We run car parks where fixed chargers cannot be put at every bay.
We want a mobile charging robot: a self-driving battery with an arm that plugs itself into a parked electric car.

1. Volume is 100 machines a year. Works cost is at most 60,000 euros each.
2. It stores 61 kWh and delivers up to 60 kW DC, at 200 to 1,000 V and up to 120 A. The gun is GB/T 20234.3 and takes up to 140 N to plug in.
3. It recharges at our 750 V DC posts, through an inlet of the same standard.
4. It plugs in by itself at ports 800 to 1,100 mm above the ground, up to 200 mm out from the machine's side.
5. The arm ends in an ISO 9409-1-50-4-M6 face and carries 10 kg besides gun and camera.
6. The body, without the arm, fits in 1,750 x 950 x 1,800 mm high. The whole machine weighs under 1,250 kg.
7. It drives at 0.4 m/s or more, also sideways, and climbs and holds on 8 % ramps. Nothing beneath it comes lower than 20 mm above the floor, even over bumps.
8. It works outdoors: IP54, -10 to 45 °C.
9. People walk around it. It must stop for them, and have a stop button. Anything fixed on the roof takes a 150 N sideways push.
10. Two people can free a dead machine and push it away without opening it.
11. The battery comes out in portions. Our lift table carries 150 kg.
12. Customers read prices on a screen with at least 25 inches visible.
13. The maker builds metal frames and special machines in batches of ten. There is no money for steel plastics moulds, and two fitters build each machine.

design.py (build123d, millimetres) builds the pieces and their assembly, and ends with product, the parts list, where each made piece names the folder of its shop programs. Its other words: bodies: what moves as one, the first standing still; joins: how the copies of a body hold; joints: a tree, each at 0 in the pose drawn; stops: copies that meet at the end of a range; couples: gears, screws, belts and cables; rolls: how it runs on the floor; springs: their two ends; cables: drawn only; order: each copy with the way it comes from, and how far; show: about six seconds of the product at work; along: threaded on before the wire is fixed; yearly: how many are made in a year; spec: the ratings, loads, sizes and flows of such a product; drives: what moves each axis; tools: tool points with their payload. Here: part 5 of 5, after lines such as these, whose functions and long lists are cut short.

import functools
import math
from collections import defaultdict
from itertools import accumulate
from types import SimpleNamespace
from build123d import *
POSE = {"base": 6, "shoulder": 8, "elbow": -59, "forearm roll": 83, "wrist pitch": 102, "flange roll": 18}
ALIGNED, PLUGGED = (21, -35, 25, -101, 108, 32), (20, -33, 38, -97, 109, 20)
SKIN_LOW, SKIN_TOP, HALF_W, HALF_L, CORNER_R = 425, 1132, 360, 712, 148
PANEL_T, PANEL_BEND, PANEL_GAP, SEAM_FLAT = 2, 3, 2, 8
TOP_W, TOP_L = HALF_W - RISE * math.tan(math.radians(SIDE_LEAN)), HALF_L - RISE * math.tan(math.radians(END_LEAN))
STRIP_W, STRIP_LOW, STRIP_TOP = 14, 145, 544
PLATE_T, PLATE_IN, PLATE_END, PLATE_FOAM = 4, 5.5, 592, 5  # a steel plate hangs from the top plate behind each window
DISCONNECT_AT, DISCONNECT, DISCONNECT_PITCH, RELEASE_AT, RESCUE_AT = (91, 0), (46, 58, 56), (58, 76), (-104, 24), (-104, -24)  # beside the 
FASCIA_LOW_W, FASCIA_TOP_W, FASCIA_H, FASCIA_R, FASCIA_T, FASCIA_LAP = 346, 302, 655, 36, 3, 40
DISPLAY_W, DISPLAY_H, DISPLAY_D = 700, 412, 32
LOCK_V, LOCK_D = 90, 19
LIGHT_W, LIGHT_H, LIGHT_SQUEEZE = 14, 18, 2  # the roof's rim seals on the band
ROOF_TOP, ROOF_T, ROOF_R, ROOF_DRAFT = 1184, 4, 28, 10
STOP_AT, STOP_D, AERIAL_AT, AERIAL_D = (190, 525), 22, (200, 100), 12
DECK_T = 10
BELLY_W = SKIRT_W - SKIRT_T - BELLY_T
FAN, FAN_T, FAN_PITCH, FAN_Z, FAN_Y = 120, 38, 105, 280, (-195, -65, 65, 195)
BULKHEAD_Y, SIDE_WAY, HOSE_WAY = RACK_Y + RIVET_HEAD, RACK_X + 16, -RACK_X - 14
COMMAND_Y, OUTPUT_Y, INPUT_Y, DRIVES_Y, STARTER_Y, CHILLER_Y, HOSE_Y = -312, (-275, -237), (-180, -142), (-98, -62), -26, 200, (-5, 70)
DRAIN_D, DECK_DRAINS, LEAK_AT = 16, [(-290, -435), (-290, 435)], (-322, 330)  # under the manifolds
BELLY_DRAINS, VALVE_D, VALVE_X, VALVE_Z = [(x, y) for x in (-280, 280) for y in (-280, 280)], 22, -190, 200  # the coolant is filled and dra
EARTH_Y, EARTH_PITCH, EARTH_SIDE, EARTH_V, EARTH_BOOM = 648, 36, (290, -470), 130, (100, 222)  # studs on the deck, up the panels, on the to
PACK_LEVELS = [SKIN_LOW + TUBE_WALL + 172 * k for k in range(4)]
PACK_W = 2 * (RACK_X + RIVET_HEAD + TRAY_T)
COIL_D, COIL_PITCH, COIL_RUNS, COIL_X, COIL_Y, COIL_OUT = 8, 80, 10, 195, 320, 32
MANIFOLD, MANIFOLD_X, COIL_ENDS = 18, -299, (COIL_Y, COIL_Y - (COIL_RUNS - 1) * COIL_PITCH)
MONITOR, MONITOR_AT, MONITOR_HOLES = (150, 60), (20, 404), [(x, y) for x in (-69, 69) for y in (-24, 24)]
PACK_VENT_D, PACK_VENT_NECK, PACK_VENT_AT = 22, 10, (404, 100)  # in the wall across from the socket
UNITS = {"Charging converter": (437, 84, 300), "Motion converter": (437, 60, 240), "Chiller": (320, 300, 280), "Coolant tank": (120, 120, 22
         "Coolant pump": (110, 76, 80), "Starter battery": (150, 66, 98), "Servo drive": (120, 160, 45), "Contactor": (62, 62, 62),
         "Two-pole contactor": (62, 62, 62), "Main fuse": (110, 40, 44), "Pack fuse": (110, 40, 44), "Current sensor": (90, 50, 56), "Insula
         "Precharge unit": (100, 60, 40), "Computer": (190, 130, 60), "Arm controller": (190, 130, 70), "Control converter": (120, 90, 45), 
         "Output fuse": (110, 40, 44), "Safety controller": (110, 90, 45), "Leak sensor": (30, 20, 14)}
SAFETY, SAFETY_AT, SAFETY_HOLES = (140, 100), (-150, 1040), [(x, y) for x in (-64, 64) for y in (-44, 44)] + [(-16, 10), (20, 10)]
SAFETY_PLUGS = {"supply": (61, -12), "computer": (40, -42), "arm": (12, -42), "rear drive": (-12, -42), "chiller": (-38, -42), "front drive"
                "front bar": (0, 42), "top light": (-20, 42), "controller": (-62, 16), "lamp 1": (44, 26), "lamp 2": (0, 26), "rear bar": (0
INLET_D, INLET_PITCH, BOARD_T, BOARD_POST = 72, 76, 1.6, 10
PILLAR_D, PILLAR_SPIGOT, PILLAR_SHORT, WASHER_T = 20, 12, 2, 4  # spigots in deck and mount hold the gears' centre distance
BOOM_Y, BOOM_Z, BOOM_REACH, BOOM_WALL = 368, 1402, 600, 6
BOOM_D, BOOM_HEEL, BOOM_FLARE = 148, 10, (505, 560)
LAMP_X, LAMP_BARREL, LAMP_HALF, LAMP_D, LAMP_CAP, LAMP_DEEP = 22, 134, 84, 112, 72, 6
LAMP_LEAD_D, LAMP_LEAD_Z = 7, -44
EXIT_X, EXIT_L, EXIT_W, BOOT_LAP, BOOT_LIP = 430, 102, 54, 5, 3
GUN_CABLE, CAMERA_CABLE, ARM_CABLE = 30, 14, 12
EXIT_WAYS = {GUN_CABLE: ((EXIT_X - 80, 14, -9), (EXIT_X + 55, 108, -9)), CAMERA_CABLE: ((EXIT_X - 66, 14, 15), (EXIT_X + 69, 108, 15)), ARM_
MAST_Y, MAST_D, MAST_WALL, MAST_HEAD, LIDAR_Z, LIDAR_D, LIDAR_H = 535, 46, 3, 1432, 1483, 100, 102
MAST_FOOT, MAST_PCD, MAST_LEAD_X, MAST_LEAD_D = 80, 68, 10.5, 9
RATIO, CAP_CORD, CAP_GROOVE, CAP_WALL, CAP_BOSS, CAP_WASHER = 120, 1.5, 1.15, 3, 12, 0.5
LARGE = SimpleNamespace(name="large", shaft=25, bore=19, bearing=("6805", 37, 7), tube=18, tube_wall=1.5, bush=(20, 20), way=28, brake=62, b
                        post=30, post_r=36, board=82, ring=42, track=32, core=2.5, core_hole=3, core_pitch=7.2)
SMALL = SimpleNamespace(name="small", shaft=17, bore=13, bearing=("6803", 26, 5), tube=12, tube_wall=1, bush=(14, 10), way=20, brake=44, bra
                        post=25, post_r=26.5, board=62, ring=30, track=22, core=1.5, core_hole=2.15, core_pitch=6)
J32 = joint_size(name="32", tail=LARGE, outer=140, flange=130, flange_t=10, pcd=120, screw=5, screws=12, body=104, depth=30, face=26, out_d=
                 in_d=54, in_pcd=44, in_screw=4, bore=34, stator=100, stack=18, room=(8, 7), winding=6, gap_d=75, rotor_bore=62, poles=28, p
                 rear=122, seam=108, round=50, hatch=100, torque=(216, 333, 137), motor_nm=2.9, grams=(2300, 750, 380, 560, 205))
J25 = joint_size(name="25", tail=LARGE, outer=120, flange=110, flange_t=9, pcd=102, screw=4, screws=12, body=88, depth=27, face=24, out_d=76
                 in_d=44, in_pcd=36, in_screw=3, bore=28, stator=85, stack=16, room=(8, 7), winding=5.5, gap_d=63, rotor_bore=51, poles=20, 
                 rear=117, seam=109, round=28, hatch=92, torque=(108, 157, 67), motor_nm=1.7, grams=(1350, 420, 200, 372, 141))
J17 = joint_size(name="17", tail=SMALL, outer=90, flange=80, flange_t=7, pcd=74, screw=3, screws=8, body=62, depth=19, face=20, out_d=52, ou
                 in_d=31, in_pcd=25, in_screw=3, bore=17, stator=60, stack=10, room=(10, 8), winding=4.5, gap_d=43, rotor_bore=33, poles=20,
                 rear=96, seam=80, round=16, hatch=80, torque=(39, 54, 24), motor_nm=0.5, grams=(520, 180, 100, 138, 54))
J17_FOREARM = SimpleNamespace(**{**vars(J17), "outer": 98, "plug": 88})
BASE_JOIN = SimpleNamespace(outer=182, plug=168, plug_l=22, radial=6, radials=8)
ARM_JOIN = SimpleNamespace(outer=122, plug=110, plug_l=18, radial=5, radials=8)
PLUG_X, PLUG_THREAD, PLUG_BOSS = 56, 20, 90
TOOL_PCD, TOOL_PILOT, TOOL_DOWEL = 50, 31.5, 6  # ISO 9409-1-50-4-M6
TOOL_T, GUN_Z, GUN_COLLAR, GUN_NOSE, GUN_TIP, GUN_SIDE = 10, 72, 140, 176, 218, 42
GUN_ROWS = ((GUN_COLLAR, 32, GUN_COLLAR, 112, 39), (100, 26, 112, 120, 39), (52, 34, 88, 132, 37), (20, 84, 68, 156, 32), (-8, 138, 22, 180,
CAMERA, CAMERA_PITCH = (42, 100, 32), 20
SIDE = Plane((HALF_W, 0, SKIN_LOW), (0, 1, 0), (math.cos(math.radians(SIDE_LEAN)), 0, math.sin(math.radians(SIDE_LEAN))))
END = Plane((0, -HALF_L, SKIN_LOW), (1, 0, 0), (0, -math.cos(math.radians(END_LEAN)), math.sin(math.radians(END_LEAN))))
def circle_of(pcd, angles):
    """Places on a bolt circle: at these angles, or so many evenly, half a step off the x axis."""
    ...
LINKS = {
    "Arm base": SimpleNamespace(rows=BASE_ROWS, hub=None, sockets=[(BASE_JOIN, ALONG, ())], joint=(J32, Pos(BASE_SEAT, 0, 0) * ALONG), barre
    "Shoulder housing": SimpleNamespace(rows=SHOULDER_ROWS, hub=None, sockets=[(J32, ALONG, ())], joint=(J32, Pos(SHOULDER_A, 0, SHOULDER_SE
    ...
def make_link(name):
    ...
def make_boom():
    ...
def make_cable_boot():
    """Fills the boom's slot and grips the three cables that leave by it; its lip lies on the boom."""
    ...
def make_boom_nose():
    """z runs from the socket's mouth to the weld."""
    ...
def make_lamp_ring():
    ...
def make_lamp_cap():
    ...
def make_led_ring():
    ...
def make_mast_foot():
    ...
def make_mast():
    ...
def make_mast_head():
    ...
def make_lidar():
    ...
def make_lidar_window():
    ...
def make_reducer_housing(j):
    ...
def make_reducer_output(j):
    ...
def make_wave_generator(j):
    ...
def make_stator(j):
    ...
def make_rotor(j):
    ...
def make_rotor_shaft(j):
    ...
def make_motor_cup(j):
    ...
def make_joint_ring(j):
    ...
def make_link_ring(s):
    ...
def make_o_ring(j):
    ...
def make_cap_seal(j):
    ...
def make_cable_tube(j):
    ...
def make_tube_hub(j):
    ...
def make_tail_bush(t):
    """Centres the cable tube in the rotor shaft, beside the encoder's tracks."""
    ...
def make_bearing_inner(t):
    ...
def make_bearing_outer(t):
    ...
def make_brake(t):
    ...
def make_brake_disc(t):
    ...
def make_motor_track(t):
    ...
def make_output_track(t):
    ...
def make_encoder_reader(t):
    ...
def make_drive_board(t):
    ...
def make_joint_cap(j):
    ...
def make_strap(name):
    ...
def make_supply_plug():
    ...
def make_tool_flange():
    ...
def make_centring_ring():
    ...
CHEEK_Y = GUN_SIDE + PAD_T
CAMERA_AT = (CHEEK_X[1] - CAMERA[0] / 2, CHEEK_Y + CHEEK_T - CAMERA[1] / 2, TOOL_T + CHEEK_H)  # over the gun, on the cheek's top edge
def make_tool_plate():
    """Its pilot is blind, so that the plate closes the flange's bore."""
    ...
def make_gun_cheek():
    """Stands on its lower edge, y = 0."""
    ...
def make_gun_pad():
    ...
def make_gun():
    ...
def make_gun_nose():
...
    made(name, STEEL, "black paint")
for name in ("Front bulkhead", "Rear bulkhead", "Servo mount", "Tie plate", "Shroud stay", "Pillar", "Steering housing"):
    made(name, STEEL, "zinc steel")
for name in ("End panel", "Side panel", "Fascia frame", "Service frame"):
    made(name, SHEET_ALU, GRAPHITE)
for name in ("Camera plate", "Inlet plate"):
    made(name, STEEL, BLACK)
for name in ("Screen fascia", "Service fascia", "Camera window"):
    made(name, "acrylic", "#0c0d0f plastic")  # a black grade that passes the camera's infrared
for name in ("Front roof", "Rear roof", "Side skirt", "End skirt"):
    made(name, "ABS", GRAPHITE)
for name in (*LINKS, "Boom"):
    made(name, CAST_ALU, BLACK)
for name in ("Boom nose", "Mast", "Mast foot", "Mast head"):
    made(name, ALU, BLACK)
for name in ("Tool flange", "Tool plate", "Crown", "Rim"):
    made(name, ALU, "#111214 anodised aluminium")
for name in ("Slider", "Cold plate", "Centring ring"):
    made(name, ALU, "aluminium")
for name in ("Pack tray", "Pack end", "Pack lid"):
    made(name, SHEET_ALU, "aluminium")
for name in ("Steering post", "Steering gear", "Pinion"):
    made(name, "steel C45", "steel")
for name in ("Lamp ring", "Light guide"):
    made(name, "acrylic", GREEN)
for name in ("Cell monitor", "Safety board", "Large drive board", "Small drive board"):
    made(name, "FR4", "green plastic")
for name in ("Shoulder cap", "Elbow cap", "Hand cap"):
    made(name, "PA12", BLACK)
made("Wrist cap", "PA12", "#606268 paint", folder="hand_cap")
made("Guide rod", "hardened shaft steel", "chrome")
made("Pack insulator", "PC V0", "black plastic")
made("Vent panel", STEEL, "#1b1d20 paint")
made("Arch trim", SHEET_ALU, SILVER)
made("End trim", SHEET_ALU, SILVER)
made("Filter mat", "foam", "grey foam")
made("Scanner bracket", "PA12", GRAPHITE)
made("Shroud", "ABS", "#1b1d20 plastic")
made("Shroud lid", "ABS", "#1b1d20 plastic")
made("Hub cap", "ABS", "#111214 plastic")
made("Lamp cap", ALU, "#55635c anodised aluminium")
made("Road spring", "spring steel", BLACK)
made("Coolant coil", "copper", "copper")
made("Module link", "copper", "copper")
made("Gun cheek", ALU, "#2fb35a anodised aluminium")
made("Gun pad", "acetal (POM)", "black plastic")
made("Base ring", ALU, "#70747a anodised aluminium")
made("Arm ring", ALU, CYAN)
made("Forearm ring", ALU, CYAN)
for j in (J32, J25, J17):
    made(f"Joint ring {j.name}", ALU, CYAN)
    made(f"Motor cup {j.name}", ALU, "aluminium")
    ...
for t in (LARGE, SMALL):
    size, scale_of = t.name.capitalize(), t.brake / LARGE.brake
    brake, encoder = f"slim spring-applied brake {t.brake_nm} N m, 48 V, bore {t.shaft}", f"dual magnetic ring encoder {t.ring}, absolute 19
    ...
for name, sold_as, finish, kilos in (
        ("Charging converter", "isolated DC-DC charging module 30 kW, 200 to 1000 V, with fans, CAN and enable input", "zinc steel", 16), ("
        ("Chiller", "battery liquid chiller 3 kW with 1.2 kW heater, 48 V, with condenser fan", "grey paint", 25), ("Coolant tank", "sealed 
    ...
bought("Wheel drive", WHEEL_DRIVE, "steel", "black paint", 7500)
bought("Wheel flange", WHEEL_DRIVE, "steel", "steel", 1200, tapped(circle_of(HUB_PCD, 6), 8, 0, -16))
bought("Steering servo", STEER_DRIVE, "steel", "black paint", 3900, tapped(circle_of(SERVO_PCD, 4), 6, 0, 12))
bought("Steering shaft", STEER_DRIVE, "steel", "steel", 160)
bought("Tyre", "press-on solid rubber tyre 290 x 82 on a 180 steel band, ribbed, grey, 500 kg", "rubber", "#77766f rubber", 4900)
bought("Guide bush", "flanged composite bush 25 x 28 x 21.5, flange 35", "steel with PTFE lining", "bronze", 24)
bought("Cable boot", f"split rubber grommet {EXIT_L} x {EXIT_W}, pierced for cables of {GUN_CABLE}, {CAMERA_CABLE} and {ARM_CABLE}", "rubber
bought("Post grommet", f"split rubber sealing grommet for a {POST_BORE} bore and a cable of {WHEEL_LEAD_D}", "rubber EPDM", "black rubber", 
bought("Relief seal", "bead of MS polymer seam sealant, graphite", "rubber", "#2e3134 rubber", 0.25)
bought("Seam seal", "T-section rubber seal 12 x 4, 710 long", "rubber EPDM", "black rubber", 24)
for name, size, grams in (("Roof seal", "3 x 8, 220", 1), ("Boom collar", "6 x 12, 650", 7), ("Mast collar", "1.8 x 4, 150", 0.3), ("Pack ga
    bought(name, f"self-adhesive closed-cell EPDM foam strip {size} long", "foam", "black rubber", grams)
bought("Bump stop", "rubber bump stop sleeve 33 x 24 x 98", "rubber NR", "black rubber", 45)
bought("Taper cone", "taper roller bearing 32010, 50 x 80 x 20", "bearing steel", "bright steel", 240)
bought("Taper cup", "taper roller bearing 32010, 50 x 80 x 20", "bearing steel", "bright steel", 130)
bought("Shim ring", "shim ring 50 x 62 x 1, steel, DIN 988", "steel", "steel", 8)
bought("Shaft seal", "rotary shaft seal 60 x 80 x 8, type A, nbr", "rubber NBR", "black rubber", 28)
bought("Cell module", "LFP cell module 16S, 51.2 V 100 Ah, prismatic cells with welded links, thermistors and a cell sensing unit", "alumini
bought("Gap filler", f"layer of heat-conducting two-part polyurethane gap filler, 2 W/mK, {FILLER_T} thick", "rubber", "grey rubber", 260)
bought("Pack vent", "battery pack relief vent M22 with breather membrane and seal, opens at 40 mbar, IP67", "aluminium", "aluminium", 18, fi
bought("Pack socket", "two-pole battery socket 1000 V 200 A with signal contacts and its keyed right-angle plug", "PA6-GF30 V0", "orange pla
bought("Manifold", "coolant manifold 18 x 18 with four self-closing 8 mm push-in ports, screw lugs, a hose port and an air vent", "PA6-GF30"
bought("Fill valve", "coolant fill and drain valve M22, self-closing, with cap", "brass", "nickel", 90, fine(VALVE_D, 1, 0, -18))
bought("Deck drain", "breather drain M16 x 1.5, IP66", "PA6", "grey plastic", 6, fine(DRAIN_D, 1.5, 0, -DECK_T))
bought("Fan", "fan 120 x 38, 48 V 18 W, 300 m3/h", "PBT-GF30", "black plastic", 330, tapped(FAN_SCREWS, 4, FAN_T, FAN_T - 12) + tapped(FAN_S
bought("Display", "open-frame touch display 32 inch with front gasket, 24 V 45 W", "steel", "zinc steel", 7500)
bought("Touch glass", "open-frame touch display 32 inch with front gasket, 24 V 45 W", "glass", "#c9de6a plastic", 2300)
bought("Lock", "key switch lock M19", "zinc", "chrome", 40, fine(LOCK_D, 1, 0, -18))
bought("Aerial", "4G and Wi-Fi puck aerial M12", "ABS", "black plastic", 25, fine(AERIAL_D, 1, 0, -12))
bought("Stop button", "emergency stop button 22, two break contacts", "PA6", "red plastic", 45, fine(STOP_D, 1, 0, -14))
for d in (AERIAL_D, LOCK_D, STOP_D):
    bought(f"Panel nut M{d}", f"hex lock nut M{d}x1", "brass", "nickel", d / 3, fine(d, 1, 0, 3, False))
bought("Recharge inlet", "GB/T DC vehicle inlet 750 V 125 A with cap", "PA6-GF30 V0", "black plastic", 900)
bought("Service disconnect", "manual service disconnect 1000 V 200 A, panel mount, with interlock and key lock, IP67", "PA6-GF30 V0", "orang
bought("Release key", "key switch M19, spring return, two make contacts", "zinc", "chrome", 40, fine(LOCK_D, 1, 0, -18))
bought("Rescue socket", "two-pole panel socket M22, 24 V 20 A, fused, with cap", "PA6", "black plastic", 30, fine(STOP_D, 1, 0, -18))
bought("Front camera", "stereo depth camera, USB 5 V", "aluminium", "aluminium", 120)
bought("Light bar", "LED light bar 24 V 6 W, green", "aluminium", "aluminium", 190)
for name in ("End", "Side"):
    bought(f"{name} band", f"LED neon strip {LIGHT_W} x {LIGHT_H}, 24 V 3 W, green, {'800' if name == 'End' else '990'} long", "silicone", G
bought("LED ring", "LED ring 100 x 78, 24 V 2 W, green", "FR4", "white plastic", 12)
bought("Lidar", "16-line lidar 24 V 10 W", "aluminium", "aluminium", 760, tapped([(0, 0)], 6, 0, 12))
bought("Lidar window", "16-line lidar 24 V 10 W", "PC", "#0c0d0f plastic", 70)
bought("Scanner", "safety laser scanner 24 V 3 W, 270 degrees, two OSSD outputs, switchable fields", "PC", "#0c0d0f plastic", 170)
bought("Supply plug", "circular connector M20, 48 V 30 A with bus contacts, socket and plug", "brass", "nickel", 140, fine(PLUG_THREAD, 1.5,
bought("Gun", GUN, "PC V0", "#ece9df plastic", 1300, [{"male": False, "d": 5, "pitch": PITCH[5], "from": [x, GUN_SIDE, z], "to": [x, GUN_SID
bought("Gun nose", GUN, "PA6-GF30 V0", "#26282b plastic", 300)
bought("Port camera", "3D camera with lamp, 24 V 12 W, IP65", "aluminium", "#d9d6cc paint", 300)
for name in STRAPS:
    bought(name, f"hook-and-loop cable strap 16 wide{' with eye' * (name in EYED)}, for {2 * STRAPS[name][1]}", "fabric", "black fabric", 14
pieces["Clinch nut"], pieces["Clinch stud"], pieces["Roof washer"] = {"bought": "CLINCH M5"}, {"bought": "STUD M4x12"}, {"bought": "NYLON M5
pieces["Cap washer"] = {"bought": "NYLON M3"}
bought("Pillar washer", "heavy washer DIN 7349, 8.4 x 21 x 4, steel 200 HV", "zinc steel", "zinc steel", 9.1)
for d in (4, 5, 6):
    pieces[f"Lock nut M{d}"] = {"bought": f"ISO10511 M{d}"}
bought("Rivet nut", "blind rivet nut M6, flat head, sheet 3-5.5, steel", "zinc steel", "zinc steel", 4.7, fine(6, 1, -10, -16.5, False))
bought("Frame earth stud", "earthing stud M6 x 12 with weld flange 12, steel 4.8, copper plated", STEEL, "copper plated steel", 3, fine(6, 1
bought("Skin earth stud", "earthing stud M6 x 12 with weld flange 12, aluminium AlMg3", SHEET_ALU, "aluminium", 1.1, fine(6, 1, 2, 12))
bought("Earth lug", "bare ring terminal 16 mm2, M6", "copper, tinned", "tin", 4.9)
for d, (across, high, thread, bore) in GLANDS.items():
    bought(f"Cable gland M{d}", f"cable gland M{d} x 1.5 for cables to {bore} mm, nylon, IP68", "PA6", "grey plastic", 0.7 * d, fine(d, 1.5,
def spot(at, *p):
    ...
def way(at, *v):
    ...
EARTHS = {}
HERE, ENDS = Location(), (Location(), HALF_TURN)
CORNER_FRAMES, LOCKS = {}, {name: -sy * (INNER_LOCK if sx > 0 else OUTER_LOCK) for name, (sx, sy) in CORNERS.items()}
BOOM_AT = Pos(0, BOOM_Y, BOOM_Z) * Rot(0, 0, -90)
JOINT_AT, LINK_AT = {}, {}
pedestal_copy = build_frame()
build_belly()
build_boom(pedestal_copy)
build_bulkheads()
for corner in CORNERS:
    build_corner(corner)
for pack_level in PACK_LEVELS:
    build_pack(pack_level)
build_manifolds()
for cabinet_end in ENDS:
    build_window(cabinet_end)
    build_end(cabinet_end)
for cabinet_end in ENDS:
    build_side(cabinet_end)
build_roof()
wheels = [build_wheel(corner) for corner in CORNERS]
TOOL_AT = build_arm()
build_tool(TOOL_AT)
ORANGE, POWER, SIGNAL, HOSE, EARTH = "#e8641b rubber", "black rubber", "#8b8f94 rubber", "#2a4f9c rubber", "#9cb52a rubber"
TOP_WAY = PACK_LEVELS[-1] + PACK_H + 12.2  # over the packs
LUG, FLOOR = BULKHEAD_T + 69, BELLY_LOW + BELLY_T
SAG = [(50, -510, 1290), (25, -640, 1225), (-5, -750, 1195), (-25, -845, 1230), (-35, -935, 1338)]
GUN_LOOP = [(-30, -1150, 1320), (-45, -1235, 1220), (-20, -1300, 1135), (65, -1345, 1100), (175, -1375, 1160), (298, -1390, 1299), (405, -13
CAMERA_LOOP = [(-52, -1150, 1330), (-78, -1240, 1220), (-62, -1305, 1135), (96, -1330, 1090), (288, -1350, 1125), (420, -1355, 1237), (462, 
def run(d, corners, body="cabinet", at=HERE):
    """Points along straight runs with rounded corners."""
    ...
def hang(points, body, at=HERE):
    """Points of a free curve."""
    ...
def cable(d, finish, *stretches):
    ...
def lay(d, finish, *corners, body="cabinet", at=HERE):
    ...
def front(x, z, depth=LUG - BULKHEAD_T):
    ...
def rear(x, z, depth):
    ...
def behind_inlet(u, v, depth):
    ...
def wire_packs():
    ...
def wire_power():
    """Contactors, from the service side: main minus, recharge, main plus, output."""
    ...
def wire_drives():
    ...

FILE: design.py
def wire_controls():
    x, z, face, top = -SAFETY_AT[0], SAFETY_AT[1], BOARD_POST + BOARD_T, 950
    lane = {plug: x - u for plug, (u, v) in SAFETY_PLUGS.items()}
    row = {plug: z + v for plug, (u, v) in SAFETY_PLUGS.items()}

    def to_board(plug, *corners, d=4):
        """A lead that ends in a plug on the safety board."""
        lay(d, SIGNAL, *corners, rear(lane[plug], row[plug], face + 22), rear(lane[plug], row[plug], face))

    def to_controller(k, *corners, depth=14):
        """A lead that comes down the bulkhead's edge into the safety controller."""
        edge, high = 230 + 7 * k, 785 - 12 * k
        lay(5, SIGNAL, *corners[:-1], rear(edge, corners[-1], depth), rear(edge, high, depth), rear(205, high, depth))

    def over(plug):
        return front(lane[plug], TOP_WAY, 55), rear(lane[plug], TOP_WAY, face + 22)

    to_board("supply", rear(-85, row["supply"], face + 22), d=6)
    to_board("computer", rear(lane["computer"], top, face + 22), d=6)
    to_board("arm", rear(-60, top, face + 22), rear(-60, 972, face + 22), rear(lane["arm"], 972, face + 22))
    to_board("rear drive", rear(10, 800, 20), rear(10, 964, 20), rear(lane["rear drive"], 964, face + 22))
    to_board("chiller", (260, CHILLER_Y, FLOOR + 255), (SIDE_WAY, CHILLER_Y, FLOOR + 255), (SIDE_WAY, CHILLER_Y, 700), (SIDE_WAY, 430, 962), rear(SIDE_WAY, 962, face + 22),
             rear(lane["chiller"], 962, face + 22), d=5)
    to_board("front drive", front(0, 800, 22), front(0, 985, 22), front(0, 1010, 55), front(0, TOP_WAY, 55), (0, -300, TOP_WAY), (lane["front drive"], -100, TOP_WAY), over("front drive")[1])
    to_board("coils", front(lane["coils"], 1085, 20), front(lane["coils"], TOP_WAY, 20), over("coils")[1])
    plug = lane["controller"], row["controller"]
    to_controller(0, rear(*plug, face), rear(*plug, face + 30), rear(230, plug[1] - 40, face + 30), 970, depth=24)
    to_controller(1, (*STOP_AT, ROOF_TOP - 34), (*STOP_AT, 1112), 1092, depth=24)
    key = behind_inlet(*RELEASE_AT, 18)
    to_controller(3, key, (key[0], 600, key[2]), (230, 585, key[2]), 1020)
    loop = behind_inlet(DISCONNECT_AT[0], -DISCONNECT[1] / 2, 52)
    to_controller(4, loop, (*loop[:2], 975), (215, 582, 975), 925)
    bars = [spot(end * Location(END), 0, STRIP_TOP - 10, -PANEL_T - 10) for end in ENDS]
    to_board("front bar", bars[0], front(0, bars[0][2], 110), front(x + 45, bars[0][2], 95), front(x + 45, TOP_WAY, 55), (x + 45, 300, TOP_WAY), over("front bar")[1], d=4.5)
    to_board("rear bar", bars[1], rear(0, bars[1][2], 110), rear(x, bars[1][2], 70), d=4.5)
    to_board("top light", (STOP_AT[0] - 8, TOP_L - LIGHT_W - 2, SKIN_TOP + 8), (STOP_AT[0] - 8, STOP_AT[1] + 6, SKIN_TOP + 8), (STOP_AT[0] - 8, STOP_AT[1] + 6, 1112), d=4.5)
    for x_side, y_side in ((1, 1), (-1, 1), (1, -1)):  # from length to length of the band
        lay(3, SIGNAL, *((x_side * (TOP_W - LIGHT_W - inward), y_side * (BAND_SEAM + along), SKIN_TOP + 8) for inward, along in ((0, -25), (16, -25), (16, 6), (0, 6))))
    for plug, s in (("lamp 1", -1), ("lamp 2", 1)):
        lamp = [spot(BOOM_AT, LAMP_X, s * y, v) for y, v in ((LAMP_HALF - LAMP_DEEP, LAMP_LEAD_Z), (36, LAMP_LEAD_Z))]
        to_board(plug, *lamp, (s * 30, BOOM_Y + 14, 1250), (s * 30, BOOM_Y + 14, TOP_WAY), over(plug)[1], d=4.5)
    up_corner = lambda end, high: [spot(end * CORNER, r, 0, v) for r, v in ((SCANNER_X - SCANNER_D / 2, -14), (CORNER_R - 12, -14), (CORNER_R - 12, high))]
    to_controller(2, *up_corner(ENDS[0], 560), front(-150, TOP_WAY, 55), (-150, -300, TOP_WAY), (212, 100, TOP_WAY), rear(212, TOP_WAY, 14), 1094)
    lay(5, SIGNAL, *up_corner(ENDS[1], 160), rear(250, 720, 24), rear(205, 720, 24))
    for end, plug, s in zip(ENDS, ("key 1", "key 2"), (1, -1)):
        key = spot(end * Location(SIDE), 0, LOCK_V, FASCIA_T - PANEL_T - 18)
        to_board(plug, key, (s * (SIDE_WAY + 3), 0, key[2]), (s * (SIDE_WAY + 3), 380, 925), rear(s * SIDE_WAY, 925, 80), rear(lane[plug], row[plug], 80))
    lay(5, SIGNAL, rear(20, 900, 25), rear(-20, 900, 25))
    lay(5, SIGNAL, rear(40, 820, 22), rear(40, 800, 22))
    lay(6, POWER, (305, DISPLAY_W / 2, 880), rear(305, 880, 40), rear(210, 880, 40))
    lay(6, POWER, (MAST_LEAD_X, MAST_Y, LIDAR_Z), (MAST_LEAD_X, MAST_Y, 1100), rear(50, 1000, 30), rear(50, top, 30))
    lens = spot(PLATE_AT, -20, 0, -PLATE_T - 26)
    lay(4, POWER, lens, front(-20, lens[2], 88), front(-20, TOP_WAY, 88), (-20, -300, TOP_WAY), (70, -100, TOP_WAY), rear(70, TOP_WAY, 45), rear(70, top, 45))
    lay(3, POWER, (*AERIAL_AT, ROOF_TOP - 12), (*AERIAL_AT, 1150), (140, AERIAL_AT[1], 1150), (120, AERIAL_AT[1] + 30, TOP_WAY), (80, 300, TOP_WAY), rear(80, TOP_WAY, 52), rear(80, top, 52))


def wire_cooling():
    lid, fan, top = FLOOR + UNITS["Chiller"][2], BELLY_W - FAN_T / 2, FAN_Z + FAN / 2
    for x in (-fan, fan):
        for one, other in zip(FAN_Y, FAN_Y[1:]):
            lay(3, POWER, (x, one + 45, top), (x, one + 45, top + 14), (x, other - 45, top + 14), (x, other - 45, top))
    lay(3, POWER, (fan, FAN_Y[2], top), (fan, FAN_Y[2], 372), (260, FAN_Y[2], 372))
    lay(3, POWER, (-fan, FAN_Y[3], top), (-fan, FAN_Y[3], lid + 16), (-200, 150, lid + 16), (-30, 150, lid + 16), (-30, 150, lid))
    lay(3, POWER, (-190, 72, FLOOR + 42), (-190, 58, FLOOR + 42), (-60, 58, FLOOR + 20))
    lay(14, HOSE, (-130, 225, FLOOR + 42), (-80, 225, FLOOR + 42), (-80, 110, FLOOR + 42), (-135, 110, FLOOR + 42))
    lay(14, HOSE, (-190, 110, FLOOR + 80), (-190, 110, 260), (-56, 110, 260))
    lay(12, HOSE, spot(VALVE_AT, 0, 0, -18), (VALVE_X, 285, VALVE_Z + 15))
    lay(14, HOSE, (-60, HOSE_Y[0], 335), (HOSE_WAY, HOSE_Y[0], 335), (HOSE_WAY, HOSE_Y[0], 480), (MANIFOLD_X, -300, 480), (MANIFOLD_X, COIL_ENDS[1] + MANIFOLD / 2, 480))
    lay(14, HOSE, (MANIFOLD_X, COIL_ENDS[0] - MANIFOLD / 2, 480), (HOSE_WAY, HOSE_Y[1], 480), (HOSE_WAY, HOSE_Y[1], 300), (-220, 165, 300))


def wire_earth():
    def lead(label, *corners):
        lay(7, EARTH, spot(EARTHS[label], 0, 0, 0), spot(EARTHS[label], 26, 0, 0), *corners)

    def to_lug(label):
        return spot(EARTHS[label], 30, 0, 0), spot(EARTHS[label], 0, 0, 0)

    way_up = EARTH_Y - 50
    for k, end in enumerate(ENDS):
        lead(f"deck end {k}", spot(end, EARTH_PITCH, -way_up, 505), *to_lug(f"end {k}"))
        lead(f"deck window {k}", spot(end, -EARTH_PITCH, -way_up, 860), *to_lug(f"window {k}"))
        lead(f"deck bulkhead {k}", spot(end, 2 * EARTH_PITCH, -548, SKIN_LOW + 8), spot(EARTHS[f"bulkhead {k}"], 95, 0, 3), *to_lug(f"bulkhead {k}"))
        lead(f"deck side {k}", spot(end, EARTH_SIDE[0] + 26, EARTH_SIDE[1] - 58, 478), *to_lug(f"side {k}"))
    lead("deck monitor", (0, -way_up, 920), front(60, 1030, 85), front(150, 1030, 85), front(150, 1030, 40))
    lead("deck inlet", behind_inlet(0, -INLET_D / 2, 55))
    for k in range(len(PACK_LEVELS)):
        cable(7, EARTH, run(7, [(0, 0, 0), (57, 0, 0)], at=EARTHS[f"pack {k}"]), run(7, to_lug(f"upright {k}"))[1:])
    lead("deck gun", (2 * EARTH_PITCH, way_up, TOP_WAY), (0, BOOM_Y + 60, TOP_WAY), (0, BOOM_Y, TOP_WAY), (0, BOOM_Y, ROOF_TOP))
    lay(7, EARTH, spot(EARTHS["plate boom"], 0, 0, 0), spot(EARTHS["plate boom"], 10, 0, 0), spot(EARTHS["boom"], 10, 0, 0), spot(EARTHS["boom"], 0, 0, 0))


def bus_d(name):
    """The size of the bundle that feeds this joint's board."""
    return 6 if JOINT_AT[name].j.tail is LARGE else 4.5


def board_in(name):
    """The last stretch of the cable that feeds a joint's board."""
    joint, d = JOINT_AT[name], bus_d(name)
    j, edge = joint.j, joint.j.tail.board / 2
    if joint.cap:
        return hang([(-j.outer / 2 - 18, 0, j.floor + 27), (-j.cup / 2 - 2 - d / 2, 0, j.floor), (4.5 - edge, 0, j.board + d / 2)], joint.on, joint.at)
    return run(d, [(-edge - 2.5 * d, 0, j.board - 4.5 * d), (-edge - 2.5 * d, 0, j.board + d / 2 + 2), (4.5 + d / 2 - edge, 0, j.board + d / 2 + 2)], joint.on, joint.at)


def board_out(name, d):
    """From a joint's board through its cable tube."""
    joint = JOINT_AT[name]
    j, face = joint.j, joint.j.board - BOARD_T
    return (run(d, [(10 - j.tail.board / 2, 0, face - d / 2 - 2), (0, 0, face - 1.7 * d), (0, 0, j.brake_end + 20)], joint.on, joint.at)
            + run(d, [(0, 0, j.web), (0, 0, j.web + 4)], joint.moves, joint.at)[1:])


def middles(name, body, *rows):
    return hang([((r[0] + r[2]) / 2, 0, (r[1] + r[3]) / 2) for r in (LINKS[name].rows[k] for k in rows)], body, LINK_AT[name])


def wire_arm():
    d, lane = bus_d("base"), LARGE.board / 2 + 15
    cable(d, POWER, run(d, [(PLUG_X, 0, PLUG_BOSS - 9), (PLUG_X, 0, lane), (PLUG_X + 22, 0, lane)], at=LINK_AT["Arm base"])[:-1], board_in("base")[1:])
    ways = (middles("Shoulder housing", "shoulder link", 2),
            hang([(18, 0, 46)], "upper arm", LINK_AT["Upper arm root"]) + middles("Upper arm root", "upper arm", 2, 4, 6) + middles("Elbow housing", "upper arm", 1),
            hang([(18, 0, 46)], "forearm", LINK_AT["Forearm"]) + middles("Forearm", "forearm", 2), [], [])
    for name, onward, between in zip(POSE, list(POSE)[1:], ways):
        cable(bus_d(onward), POWER, board_out(name, bus_d(onward)), between, board_in(onward))
    for joint in JOINT_AT.values():
        j, t = joint.j, joint.j.tail
        cable(3, POWER, run(3, [(j.lead_r, 0, j.stack_low - j.winding), (j.lead_r, 0, j.floor - 2)], joint.on, joint.at), run(3, [(t.board / 2 - 5, 0, j.board + 1), (t.board / 2 - 5, 0, j.board)], joint.on, joint.at)[1:])
        (x, y), = circle_of((t.brake + t.ring) / 2 + 2, [300])
        lay(2, POWER, (x, y, j.brake_end), (x, y, j.board), body=joint.on, at=joint.at)

    def from_boom(d, first, side, rise):
        """Up the stand, along the boom and out through its boot."""
        high = EXIT_WAYS[d][0][2]
        on = (EXIT_X + 110, BOOM_D / 2 + 14) if rise > 0 else (EXIT_X + 165, BOOM_D / 2 + 30)
        return run(d, [*first, *(spot(BOOM_AT, *p) for p in ((12 if d == GUN_CABLE else -12, side, high), *EXIT_WAYS[d], (*on, high + rise)))])

    def from_rear(x, top):
        return [rear(x, top, 30), rear(x, TOP_WAY, 30), (x * 0.7, BOOM_Y + 12, TOP_WAY)]

    def eye(name, body, u):
        return run(0, [(0, u, 0), (0, u, 8)], body, LINK_AT[name])[:1]

    def along_arm(u):
        """Through the base strap's eye, in a free sag under the shoulder, and through the elbow strap's eye."""
        return eye("Base strap", "cabinet", u) + hang([(x + u, y, z - u / 2) for x, y, z in SAG], "shoulder link") + eye("Elbow strap", "upper arm", u)

    (x0, z0, x1, z1, half), camera = GUN_ROWS[-1], (CAMERA_AT[0] - CAMERA[0] / 2, CHEEK_Y - 2, CAMERA_AT[2] + CAMERA[2] / 2)
    grip, lean = Vector((x0 + x1) / 2, 0, (z0 + z1) / 2), Vector(z0 - z1, 0, x1 - x0).normalized()
    cable(GUN_CABLE, POWER, from_boom(GUN_CABLE, [(0, BOOM_Y - 12, ROOF_TOP)], 0, -36), along_arm(-7), hang(GUN_LOOP[:4], "upper arm"), hang(GUN_LOOP[4:6], "forearm"), hang(GUN_LOOP[6:], "tool"),
          run(GUN_CABLE, [tuple(grip + lean * 44 + Vector(-70, 0, -10)), tuple(grip + lean * 44), tuple(grip)], "tool", TOOL_AT))
    cable(CAMERA_CABLE, POWER, from_boom(CAMERA_CABLE, from_rear(28, 950), 22, -36), along_arm(15), hang(CAMERA_LOOP[:4], "upper arm"), hang(CAMERA_LOOP[4:6], "forearm"), hang(CAMERA_LOOP[6:], "tool"),
          run(CAMERA_CABLE, [(-30, *camera[1:]), camera], "tool", TOOL_AT))
    plug = LINK_AT["Arm base"] * Pos(PLUG_X, 0, PLUG_BOSS + 76)
    cable(ARM_CABLE, "#b9bab6 rubber", from_boom(ARM_CABLE, from_rear(-28, 950), -22, 58), run(ARM_CABLE, [(-82, 45, -25), (-82, 12, 48), (0, 0, 48), (0, 0, 0)], at=plug))


wire_packs()
wire_power()
wire_drives()
wire_controls()
wire_cooling()
wire_earth()
wire_arm()


def arm_to(angles):
    return {name: angle - POSE[name] for name, angle in zip(POSE, angles)}


def steer_to(toe):
    return {f"{name} steer": toe * sx * sy - LOCKS[name] for name, (sx, sy) in CORNERS.items()}


def copies(name, piece):
    return [at * piece for at in places[name]]


if __name__ == "__main__":
    assembly = Compound(children=[
        *copies("Deck", make_deck()),  # Deck
        *copies("Belly", make_belly()),  # Belly
        *copies("Belly lug", make_belly_lug()),  # Belly lug
        *copies("Upright", make_upright()),  # Upright
        *copies("Pack rail", make_pack_rail()),  # Pack rail
        *copies("Top plate", make_top_plate()),  # Top plate
        *copies("Pedestal", make_pedestal()),  # Pedestal
        *copies("Roof beam", make_roof_beam()),  # Roof beam
        *copies("Cable gland M16", make_cable_gland(16)),  # Cable gland M16
        *copies("Cable gland M20", make_cable_gland(20)),  # Cable gland M20
        *copies("Cable gland M25", make_cable_gland(25)),  # Cable gland M25
        *copies("Deck drain", make_panel_part(DRAIN_D, 22, 9, DECK_T)),  # Deck drain
        *copies("Fill valve", make_panel_part(VALVE_D, 30, 22, 18)),  # Fill valve
        *copies("Frame earth stud", make_weld_stud()),  # Frame earth stud
        *copies("Earth lug", make_earth_lug()),  # Earth lug
        *copies("Charging converter", make_unit("Charging converter")),  # Charging converter
        *copies("Motion converter", make_unit("Motion converter")),  # Motion converter
        *copies("Chiller", make_unit("Chiller")),  # Chiller
        *copies("Coolant tank", make_unit("Coolant tank")),  # Coolant tank
        *copies("Coolant pump", make_unit("Coolant pump")),  # Coolant pump
        *copies("Starter battery", make_unit("Starter battery")),  # Starter battery
        *copies("Belly side", make_belly_side()),  # Belly side
        *copies("Fan", make_fan()),  # Fan
        *copies("Boom", make_boom()),  # Boom
        *copies("Boom nose", make_boom_nose()),  # Boom nose
        *copies("Cable boot", make_cable_boot()),  # Cable boot
        *copies("Skin earth stud", make_weld_stud()),  # Skin earth stud
        *copies("Boom collar", make_boom_collar()),  # Boom collar
        *copies("LED ring", make_led_ring()),  # LED ring
        *copies("Lamp cap", make_lamp_cap()),  # Lamp cap
        *copies("Lamp ring", make_lamp_ring()),  # Lamp ring
        *copies("Front bulkhead", make_bulkhead(True)),  # Front bulkhead
        *copies("Servo drive", make_unit("Servo drive")),  # Servo drive
        *copies("Contactor", make_unit("Contactor")),  # Contactor
        *copies("Two-pole contactor", make_unit("Two-pole contactor")),  # Two-pole contactor
        *copies("Current sensor", make_unit("Current sensor")),  # Current sensor
        *copies("Output fuse", make_unit("Output fuse")),  # Output fuse
        *copies("Main fuse", make_unit("Main fuse")),  # Main fuse
        *copies("Insulation monitor", make_unit("Insulation monitor")),  # Insulation monitor
        *copies("Precharge unit", make_unit("Precharge unit")),  # Precharge unit
        *copies("Energy meter", make_unit("Energy meter")),  # Energy meter
        *copies("Rear bulkhead", make_bulkhead(False)),  # Rear bulkhead
        *copies("Computer", make_unit("Computer")),  # Computer
        *copies("Arm controller", make_unit("Arm controller")),  # Arm controller
        *copies("Control converter", make_unit("Control converter")),  # Control converter
        *copies("Safety controller", make_unit("Safety controller")),  # Safety controller
        *copies("Safety board", make_board(SAFETY, SAFETY_HOLES)),  # Safety board
        *copies("Crown", make_crown()),  # Crown
        *copies("Post grommet", make_post_grommet()),  # Post grommet
        *copies("Steering post", make_steering_post()),  # Steering post
        *copies("Shroud stay", make_shroud_stay()),  # Shroud stay
        *copies("Guide rod", make_guide_rod()),  # Guide rod
        *copies("Bump stop", make_bump_stop()),  # Bump stop
        *copies("Road spring", make_road_spring()),  # Road spring
        *copies("Slider", make_slider()),  # Slider
        *copies("Guide bush", make_guide_bush()),  # Guide bush
        *copies("Wheel drive", make_wheel_drive()),  # Wheel drive
        *copies("Wheel flange", make_wheel_flange()),  # Wheel flange
        *copies("Tie plate", make_tie_plate()),  # Tie plate
        *copies("Shroud", make_shroud()),  # Shroud
        *copies("Shroud lid", make_shroud_lid()),  # Shroud lid
        *copies("Steering housing", make_steering_housing()),  # Steering housing
        *copies("Taper cup", make_taper_cup()),  # Taper cup
        *copies("Taper cone", make_taper_cone()),  # Taper cone
        *copies("Shaft seal", make_shaft_seal()),  # Shaft seal
        *copies("Shim ring", make_shim_ring()),  # Shim ring
        *copies("Steering gear", make_steering_gear()),  # Steering gear
        *copies("Servo mount", make_servo_mount()),  # Servo mount
        *copies("Steering servo", make_steering_servo()),  # Steering servo
        *copies("Steering shaft", make_steering_shaft()),  # Steering shaft
        *copies("Pinion", make_pinion()),  # Pinion
        *copies("Pillar", make_pillar()),  # Pillar
        *copies("Pillar washer", make_washer(8.4, 21, WASHER_T)),  # Pillar washer
        *copies("Cold plate", make_cold_plate()),  # Cold plate
        *copies("Coolant coil", make_coolant_coil()),  # Coolant coil
        *copies("Pack tray", make_pack_tray()),  # Pack tray
        *copies("Pack end", make_pack_end()),  # Pack end
        *copies("Cell monitor", make_board(MONITOR, MONITOR_HOLES)),  # Cell monitor
        *copies("Fire suppressor", make_unit("Fire suppressor")),  # Fire suppressor
        *copies("Pack fuse", make_unit("Pack fuse")),  # Pack fuse
        *copies("Pack socket", make_pack_socket()),  # Pack socket
        *copies("Pack vent", make_panel_part(PACK_VENT_D, 32, 8, PACK_VENT_NECK)),  # Pack vent
        *copies("Gap filler", make_gap_filler()),  # Gap filler
        *copies("Cell module", make_cell_module()),  # Cell module
        *copies("Module link", make_module_link()),  # Module link
        *copies("Pack lid", make_pack_lid()),  # Pack lid
        *copies("Pack insulator", make_pack_insulator()),  # Pack insulator
        *copies("Pack gasket", make_pack_gasket()),  # Pack gasket
        *copies("Manifold", make_manifold()),  # Manifold
        *copies("Leak sensor", make_unit("Leak sensor")),  # Leak sensor
        *copies("End panel", make_end_panel()),  # End panel
        *copies("End band", make_end_band()),  # End band
        *copies("Seam seal", make_seam_seal()),  # Seam seal
        *copies("Relief seal", make_relief_seal()),  # Relief seal
        *copies("Light bar", make_light_bar()),  # Light bar
        *copies("Light guide", make_light_guide()),  # Light guide
        *copies("Camera window", make_window()),  # Camera window
        *copies("Camera plate", make_window_plate(False)),  # Camera plate
        *copies("Front camera", make_front_camera()),  # Front camera
        *copies("Scanner bracket", make_scanner_bracket()),  # Scanner bracket
        *copies("Scanner", make_scanner()),  # Scanner
        *copies("End skirt", make_end_skirt()),  # End skirt
        *copies("End trim", make_end_trim()),  # End trim
        *copies("Inlet plate", make_window_plate(True)),  # Inlet plate
        *copies("Inlet seal", make_inlet_seal()),  # Inlet seal
        *copies("Recharge inlet", make_inlet()),  # Recharge inlet
        *copies("Service disconnect", make_disconnect()),  # Service disconnect
        *copies("Release key", make_lock()),  # Release key
        *copies("Rescue socket", make_panel_part(STOP_D, 30, 12, 18)),  # Rescue socket
        *copies("Side panel", make_side_panel()),  # Side panel
        *copies("Side band", make_side_band()),  # Side band
        *copies("Fascia frame", make_fascia_frame(True)),  # Fascia frame
        *copies("Service frame", make_fascia_frame(False)),  # Service frame
        *copies("Clinch stud", make_clinch_stud()),  # Clinch stud
        *copies("Screen fascia", make_fascia(True)),  # Screen fascia
        *copies("Lock", make_lock()),  # Lock
        *copies("Display", make_display()),  # Display
        *copies("Touch glass", make_touch_glass()),  # Touch glass
        *copies("Side skirt", make_side_skirt()),  # Side skirt
        *copies("Arch trim", make_arch_trim()),  # Arch trim
        *copies("Vent panel", make_vent_panel()),  # Vent panel
        *copies("Filter mat", make_filter_mat()),  # Filter mat
        *copies("Service fascia", make_fascia(False)),  # Service fascia
        *copies("Mast foot", make_mast_foot()),  # Mast foot
        *copies("Front roof", make_roof("front")),  # Front roof
        *copies("Aerial", make_panel_part(AERIAL_D, 26, 10, 12)),  # Aerial
        *copies("Roof washer", make_washer(5.3, 10, 1)),  # Roof washer
        *copies("Rear roof", make_roof("rear")),  # Rear roof
        *copies("Roof seal", make_roof_seal()),  # Roof seal
        *copies("Mast collar", make_mast_collar()),  # Mast collar
        *copies("Stop button", make_stop_button()),  # Stop button
        *copies("Mast", make_mast()),  # Mast
        *copies("Mast head", make_mast_head()),  # Mast head
        *copies("Lidar", make_lidar()),  # Lidar
        *copies("Lidar window", make_lidar_window()),  # Lidar window
        *copies("Rim", make_rim()),  # Rim
        *copies("Tyre", make_tyre()),  # Tyre
        *copies("Hub cap", make_hub_cap()),  # Hub cap
        *copies("Base ring", make_link_ring(BASE_JOIN)),  # Base ring
        *copies("Arm base", make_link("Arm base")),  # Arm base
        *copies("Reducer output 32", make_reducer_output(J32)),  # Reducer output 32
        *copies("Wave generator 32", make_wave_generator(J32)),  # Wave generator 32
        *copies("Reducer housing 32", make_reducer_housing(J32)),  # Reducer housing 32
        *copies("Rotor shaft 32", make_rotor_shaft(J32)),  # Rotor shaft 32
        *copies("Large tail bush", make_tail_bush(LARGE)),  # Large tail bush
        *copies("Rotor 32", make_rotor(J32)),  # Rotor 32
        *copies("Motor cup 32", make_motor_cup(J32)),  # Motor cup 32
        *copies("Large bearing outer", make_bearing_outer(LARGE)),  # Large bearing outer
        *copies("Large bearing inner", make_bearing_inner(LARGE)),  # Large bearing inner
        *copies("Stator 32", make_stator(J32)),  # Stator 32
        *copies("Large brake", make_brake(LARGE)),  # Large brake
        *copies("Large brake disc", make_brake_disc(LARGE)),  # Large brake disc
        *copies("Large motor track", make_motor_track(LARGE)),  # Large motor track
        *copies("Cable tube 32", make_cable_tube(J32)),  # Cable tube 32
        *copies("Tube hub 32", make_tube_hub(J32)),  # Tube hub 32
        *copies("Large output track", make_output_track(LARGE)),  # Large output track
        *copies("Large drive board", make_drive_board(LARGE)),  # Large drive board
        *copies("Large encoder reader", make_encoder_reader(LARGE)),  # Large encoder reader
        *copies("Joint ring 32", make_joint_ring(J32)),  # Joint ring 32
        *copies("Joint seal 32", make_o_ring(J32)),  # Joint seal 32
        *copies("Supply plug", make_supply_plug()),  # Supply plug
        *copies("Shoulder housing", make_link("Shoulder housing")),  # Shoulder housing
        *copies("Shoulder cap", make_joint_cap(J32)),  # Shoulder cap
        *copies("Cap seal 32", make_cap_seal(J32)),  # Cap seal 32
        *copies("Cap washer", make_washer(3.2, 7, CAP_WASHER)),  # Cap washer
        *copies("Upper arm root", make_link("Upper arm root")),  # Upper arm root
        *copies("Arm ring", make_link_ring(ARM_JOIN)),  # Arm ring
        *copies("Elbow housing", make_link("Elbow housing")),  # Elbow housing
        *copies("Reducer output 25", make_reducer_output(J25)),  # Reducer output 25
        *copies("Wave generator 25", make_wave_generator(J25)),  # Wave generator 25
        *copies("Reducer housing 25", make_reducer_housing(J25)),  # Reducer housing 25
        *copies("Rotor shaft 25", make_rotor_shaft(J25)),  # Rotor shaft 25
        *copies("Rotor 25", make_rotor(J25)),  # Rotor 25
        *copies("Motor cup 25", make_motor_cup(J25)),  # Motor cup 25
        *copies("Stator 25", make_stator(J25)),  # Stator 25
        *copies("Cable tube 25", make_cable_tube(J25)),  # Cable tube 25
        *copies("Tube hub 25", make_tube_hub(J25)),  # Tube hub 25
        *copies("Elbow cap", make_joint_cap(J25)),  # Elbow cap
        *copies("Cap seal 25", make_cap_seal(J25)),  # Cap seal 25
        *copies("Joint ring 25", make_joint_ring(J25)),  # Joint ring 25
        *copies("Joint seal 25", make_o_ring(J25)),  # Joint seal 25
        *copies("Forearm", make_link("Forearm")),  # Forearm
        *copies("Reducer output 17", make_reducer_output(J17)),  # Reducer output 17
        *copies("Wave generator 17", make_wave_generator(J17)),  # Wave generator 17
        *copies("Reducer housing 17", make_reducer_housing(J17)),  # Reducer housing 17
        *copies("Rotor shaft 17", make_rotor_shaft(J17)),  # Rotor shaft 17
        *copies("Small tail bush", make_tail_bush(SMALL)),  # Small tail bush
        *copies("Rotor 17", make_rotor(J17)),  # Rotor 17
        *copies("Motor cup 17", make_motor_cup(J17)),  # Motor cup 17
        *copies("Small bearing outer", make_bearing_outer(SMALL)),  # Small bearing outer
        *copies("Small bearing inner", make_bearing_inner(SMALL)),  # Small bearing inner
        *copies("Stator 17", make_stator(J17)),  # Stator 17
        *copies("Small brake", make_brake(SMALL)),  # Small brake
        *copies("Small brake disc", make_brake_disc(SMALL)),  # Small brake disc
        *copies("Small motor track", make_motor_track(SMALL)),  # Small motor track
        *copies("Cable tube 17", make_cable_tube(J17)),  # Cable tube 17
        *copies("Tube hub 17", make_tube_hub(J17)),  # Tube hub 17
        *copies("Small output track", make_output_track(SMALL)),  # Small output track
        *copies("Small drive board", make_drive_board(SMALL)),  # Small drive board
        *copies("Small encoder reader", make_encoder_reader(SMALL)),  # Small encoder reader
        *copies("Forearm ring", make_joint_ring(J17_FOREARM)),  # Forearm ring
        *copies("Joint seal 17", make_o_ring(J17)),  # Joint seal 17
        *copies("Wrist housing", make_link("Wrist housing")),  # Wrist housing
        *copies("Wrist cap", make_joint_cap(J17)),  # Wrist cap
        *copies("Cap seal 17", make_cap_seal(J17)),  # Cap seal 17
        *copies("Joint ring 17", make_joint_ring(J17)),  # Joint ring 17
        *copies("Hand housing", make_link("Hand housing")),  # Hand housing
        *copies("Hand cap", make_joint_cap(J17)),  # Hand cap
        *copies("Tool flange", make_tool_flange()),  # Tool flange

        *copies("Base strap", make_strap("Base strap")),  # Base strap
        *copies("Shoulder strap", make_strap("Shoulder strap")),  # Shoulder strap
        *copies("Elbow strap", make_strap("Elbow strap")),  # Elbow strap
        *copies("Centring ring", make_centring_ring()),  # Centring ring
        *copies("Tool plate", make_tool_plate()),  # Tool plate
        *copies("Gun", make_gun()),  # Gun
        *copies("Gun nose", make_gun_nose()),  # Gun nose
        *copies("Gun pad", make_gun_pad()),  # Gun pad
        *copies("Gun cheek", make_gun_cheek()),  # Gun cheek
        *copies("Port camera", make_port_camera()),  # Port camera
        *copies("Button screw M3x5", make_screw("Button screw", 3, 5)),  # Button screw M3x5
        *copies("Button screw M3x8", make_screw("Button screw", 3, 8)),  # Button screw M3x8
        *copies("Button screw M4x12", make_screw("Button screw", 4, 12)),  # Button screw M4x12
        *copies("Button screw M4x6", make_screw("Button screw", 4, 6)),  # Button screw M4x6
        *copies("Button screw M5x10", make_screw("Button screw", 5, 10)),  # Button screw M5x10
        *copies("Button screw M5x12", make_screw("Button screw", 5, 12)),  # Button screw M5x12
        *copies("Button screw M5x16", make_screw("Button screw", 5, 16)),  # Button screw M5x16
        *copies("Button screw M5x35", make_screw("Button screw", 5, 35)),  # Button screw M5x35
        *copies("Button screw M5x60", make_screw("Button screw", 5, 60)),  # Button screw M5x60
        *copies("Button screw M5x8", make_screw("Button screw", 5, 8)),  # Button screw M5x8
        *copies("Button screw M6x10", make_screw("Button screw", 6, 10)),  # Button screw M6x10
        *copies("Button screw M6x20", make_screw("Button screw", 6, 20)),  # Button screw M6x20
        *copies("Button screw M6x25", make_screw("Button screw", 6, 25)),  # Button screw M6x25
        *copies("Cap screw M12x30", make_screw("Cap screw", 12, 30)),  # Cap screw M12x30
        *copies("Cap screw M3x12", make_screw("Cap screw", 3, 12)),  # Cap screw M3x12
        *copies("Cap screw M3x16", make_screw("Cap screw", 3, 16)),  # Cap screw M3x16
        *copies("Cap screw M3x20", make_screw("Cap screw", 3, 20)),  # Cap screw M3x20
        *copies("Cap screw M3x22", make_screw("Cap screw", 3, 22)),  # Cap screw M3x22
        *copies("Cap screw M3x6", make_screw("Cap screw", 3, 6)),  # Cap screw M3x6
        *copies("Cap screw M4x12", make_screw("Cap screw", 4, 12)),  # Cap screw M4x12
        *copies("Cap screw M4x14", make_screw("Cap screw", 4, 14)),  # Cap screw M4x14
        *copies("Cap screw M4x20", make_screw("Cap screw", 4, 20)),  # Cap screw M4x20
        *copies("Cap screw M4x25", make_screw("Cap screw", 4, 25)),  # Cap screw M4x25
        *copies("Cap screw M4x8", make_screw("Cap screw", 4, 8)),  # Cap screw M4x8
        *copies("Cap screw M5x14", make_screw("Cap screw", 5, 14)),  # Cap screw M5x14
        *copies("Cap screw M5x16", make_screw("Cap screw", 5, 16)),  # Cap screw M5x16
        *copies("Cap screw M5x25", make_screw("Cap screw", 5, 25)),  # Cap screw M5x25
        *copies("Cap screw M5x40", make_screw("Cap screw", 5, 40)),  # Cap screw M5x40
        *copies("Cap screw M5x8", make_screw("Cap screw", 5, 8)),  # Cap screw M5x8
        *copies("Cap screw M6x140", make_screw("Cap screw", 6, 140)),  # Cap screw M6x140
        *copies("Cap screw M6x16", make_screw("Cap screw", 6, 16)),  # Cap screw M6x16
        *copies("Cap screw M6x20", make_screw("Cap screw", 6, 20)),  # Cap screw M6x20
        *copies("Cap screw M6x25", make_screw("Cap screw", 6, 25)),  # Cap screw M6x25
        *copies("Cap screw M8x20", make_screw("Cap screw", 8, 20)),  # Cap screw M8x20
        *copies("Cap screw M8x25", make_screw("Cap screw", 8, 25)),  # Cap screw M8x25
        *copies("Cap screw M8x45", make_screw("Cap screw", 8, 45)),  # Cap screw M8x45
        *copies("Clinch nut", make_clinch_nut()),  # Clinch nut
        *copies("Dowel 4x12", make_dowel(4, 12)),  # Dowel 4x12
        *copies("Dowel 5x14", make_dowel(5, 14)),  # Dowel 5x14
        *copies("Dowel 6x16", make_dowel(6, 16)),  # Dowel 6x16
        *copies("Dowel 6x20", make_dowel(6, 20)),  # Dowel 6x20
        *copies("Dowel 8x24", make_dowel(8, 24)),  # Dowel 8x24
        *copies("Lock nut M4", make_lock_nut(4)),  # Lock nut M4
        *copies("Lock nut M5", make_lock_nut(5)),  # Lock nut M5
        *copies("Lock nut M6", make_lock_nut(6)),  # Lock nut M6
        *copies("Panel nut M12", make_panel_nut(12)),  # Panel nut M12
        *copies("Panel nut M19", make_panel_nut(19)),  # Panel nut M19
        *copies("Panel nut M22", make_panel_nut(22)),  # Panel nut M22
        *copies("Rivet nut", make_rivet_nut()),  # Rivet nut
        *copies("Set screw M5x8", make_screw("Set screw", 5, 8)),  # Set screw M5x8
        *copies("Standoff M3x10", make_standoff(3, 10)),  # Standoff M3x10
        *copies("Standoff M3x25", make_standoff(3, 25)),  # Standoff M3x25
        *copies("Standoff M3x30", make_standoff(3, 30)),  # Standoff M3x30
        *copies("Standoff M5x35", make_standoff(5, 35)),  # Standoff M5x35
        *copies("Standoff M5x50", make_standoff(5, 50)),  # Standoff M5x50
        *copies("Sunk screw M10x25", make_screw("Sunk screw", 10, 25)),  # Sunk screw M10x25
        *copies("Sunk screw M10x30", make_screw("Sunk screw", 10, 30)),  # Sunk screw M10x30
        *copies("Sunk screw M4x12", make_screw("Sunk screw", 4, 12)),  # Sunk screw M4x12
        *copies("Sunk screw M4x8", make_screw("Sunk screw", 4, 8)),  # Sunk screw M4x8
        *copies("Sunk screw M5x12", make_screw("Sunk screw", 5, 12)),  # Sunk screw M5x12
        *copies("Sunk screw M5x25", make_screw("Sunk screw", 5, 25)),  # Sunk screw M5x25
        *copies("Sunk screw M6x16", make_screw("Sunk screw", 6, 16)),  # Sunk screw M6x16
        *copies("Tapping screw 4.2x13", make_tapping_screw(4.2, 13)),  # Tapping screw 4.2x13
        *copies("Tapping screw 4.8x16", make_tapping_screw(4.8, 16)),  # Tapping screw 4.8x16
    ])

product = {
    "name": "Mobile EV charging robot",
    "yearly": 100,
    "pieces": pieces,
    "bodies": dict(bodies),
    "joins": joins,
    "joints": joints,
    "stops": stops,
    "couples": couples,
    "springs": springs,
    "drives": drives,
    "tools": [{"on": "Tool flange-1", "at": spot(TOOL_AT, 0, 0, 0), "payload_kg": 10}],
    "rolls": {"along": [0, 1, 0], "wheels": wheels},
    "cables": cables,
    "order": order,
    "show": [{"move": steer_to(0), "seconds": 0.6}, {"move": {"roll": -700}, "seconds": 1.4}, {"move": steer_to(45), "seconds": 0.6},
             {"move": arm_to(ALIGNED), "seconds": 2.2}, {"move": arm_to(PLUGGED), "seconds": 1}, {"light": True, "seconds": 0.8}],
    "spec": {"grams": 1100000,
             "volts": 614, "watts": 60000, "ip": 54, "mates": [["Tool flange-1", f"PCD {TOOL_PCD}"]],
             "flows": [{"of": "water and glycol", "bar": 1.5, "bore": COIL_D - 2.5,
                        **{mouth: [2 - PACK_W / 2 - COIL_OUT, y, PACK_LEVELS[0] + COIL_Z] for mouth, y in zip(("in", "out"), COIL_ENDS)}}],  # one of four like coils
             "loads": [{"on": "Gun nose-1", "newtons": 140, "way": way(TOOL_AT, -1, 0, 0), "at": spot(TOOL_AT, GUN_TIP, 0, GUN_Z)}]},
}
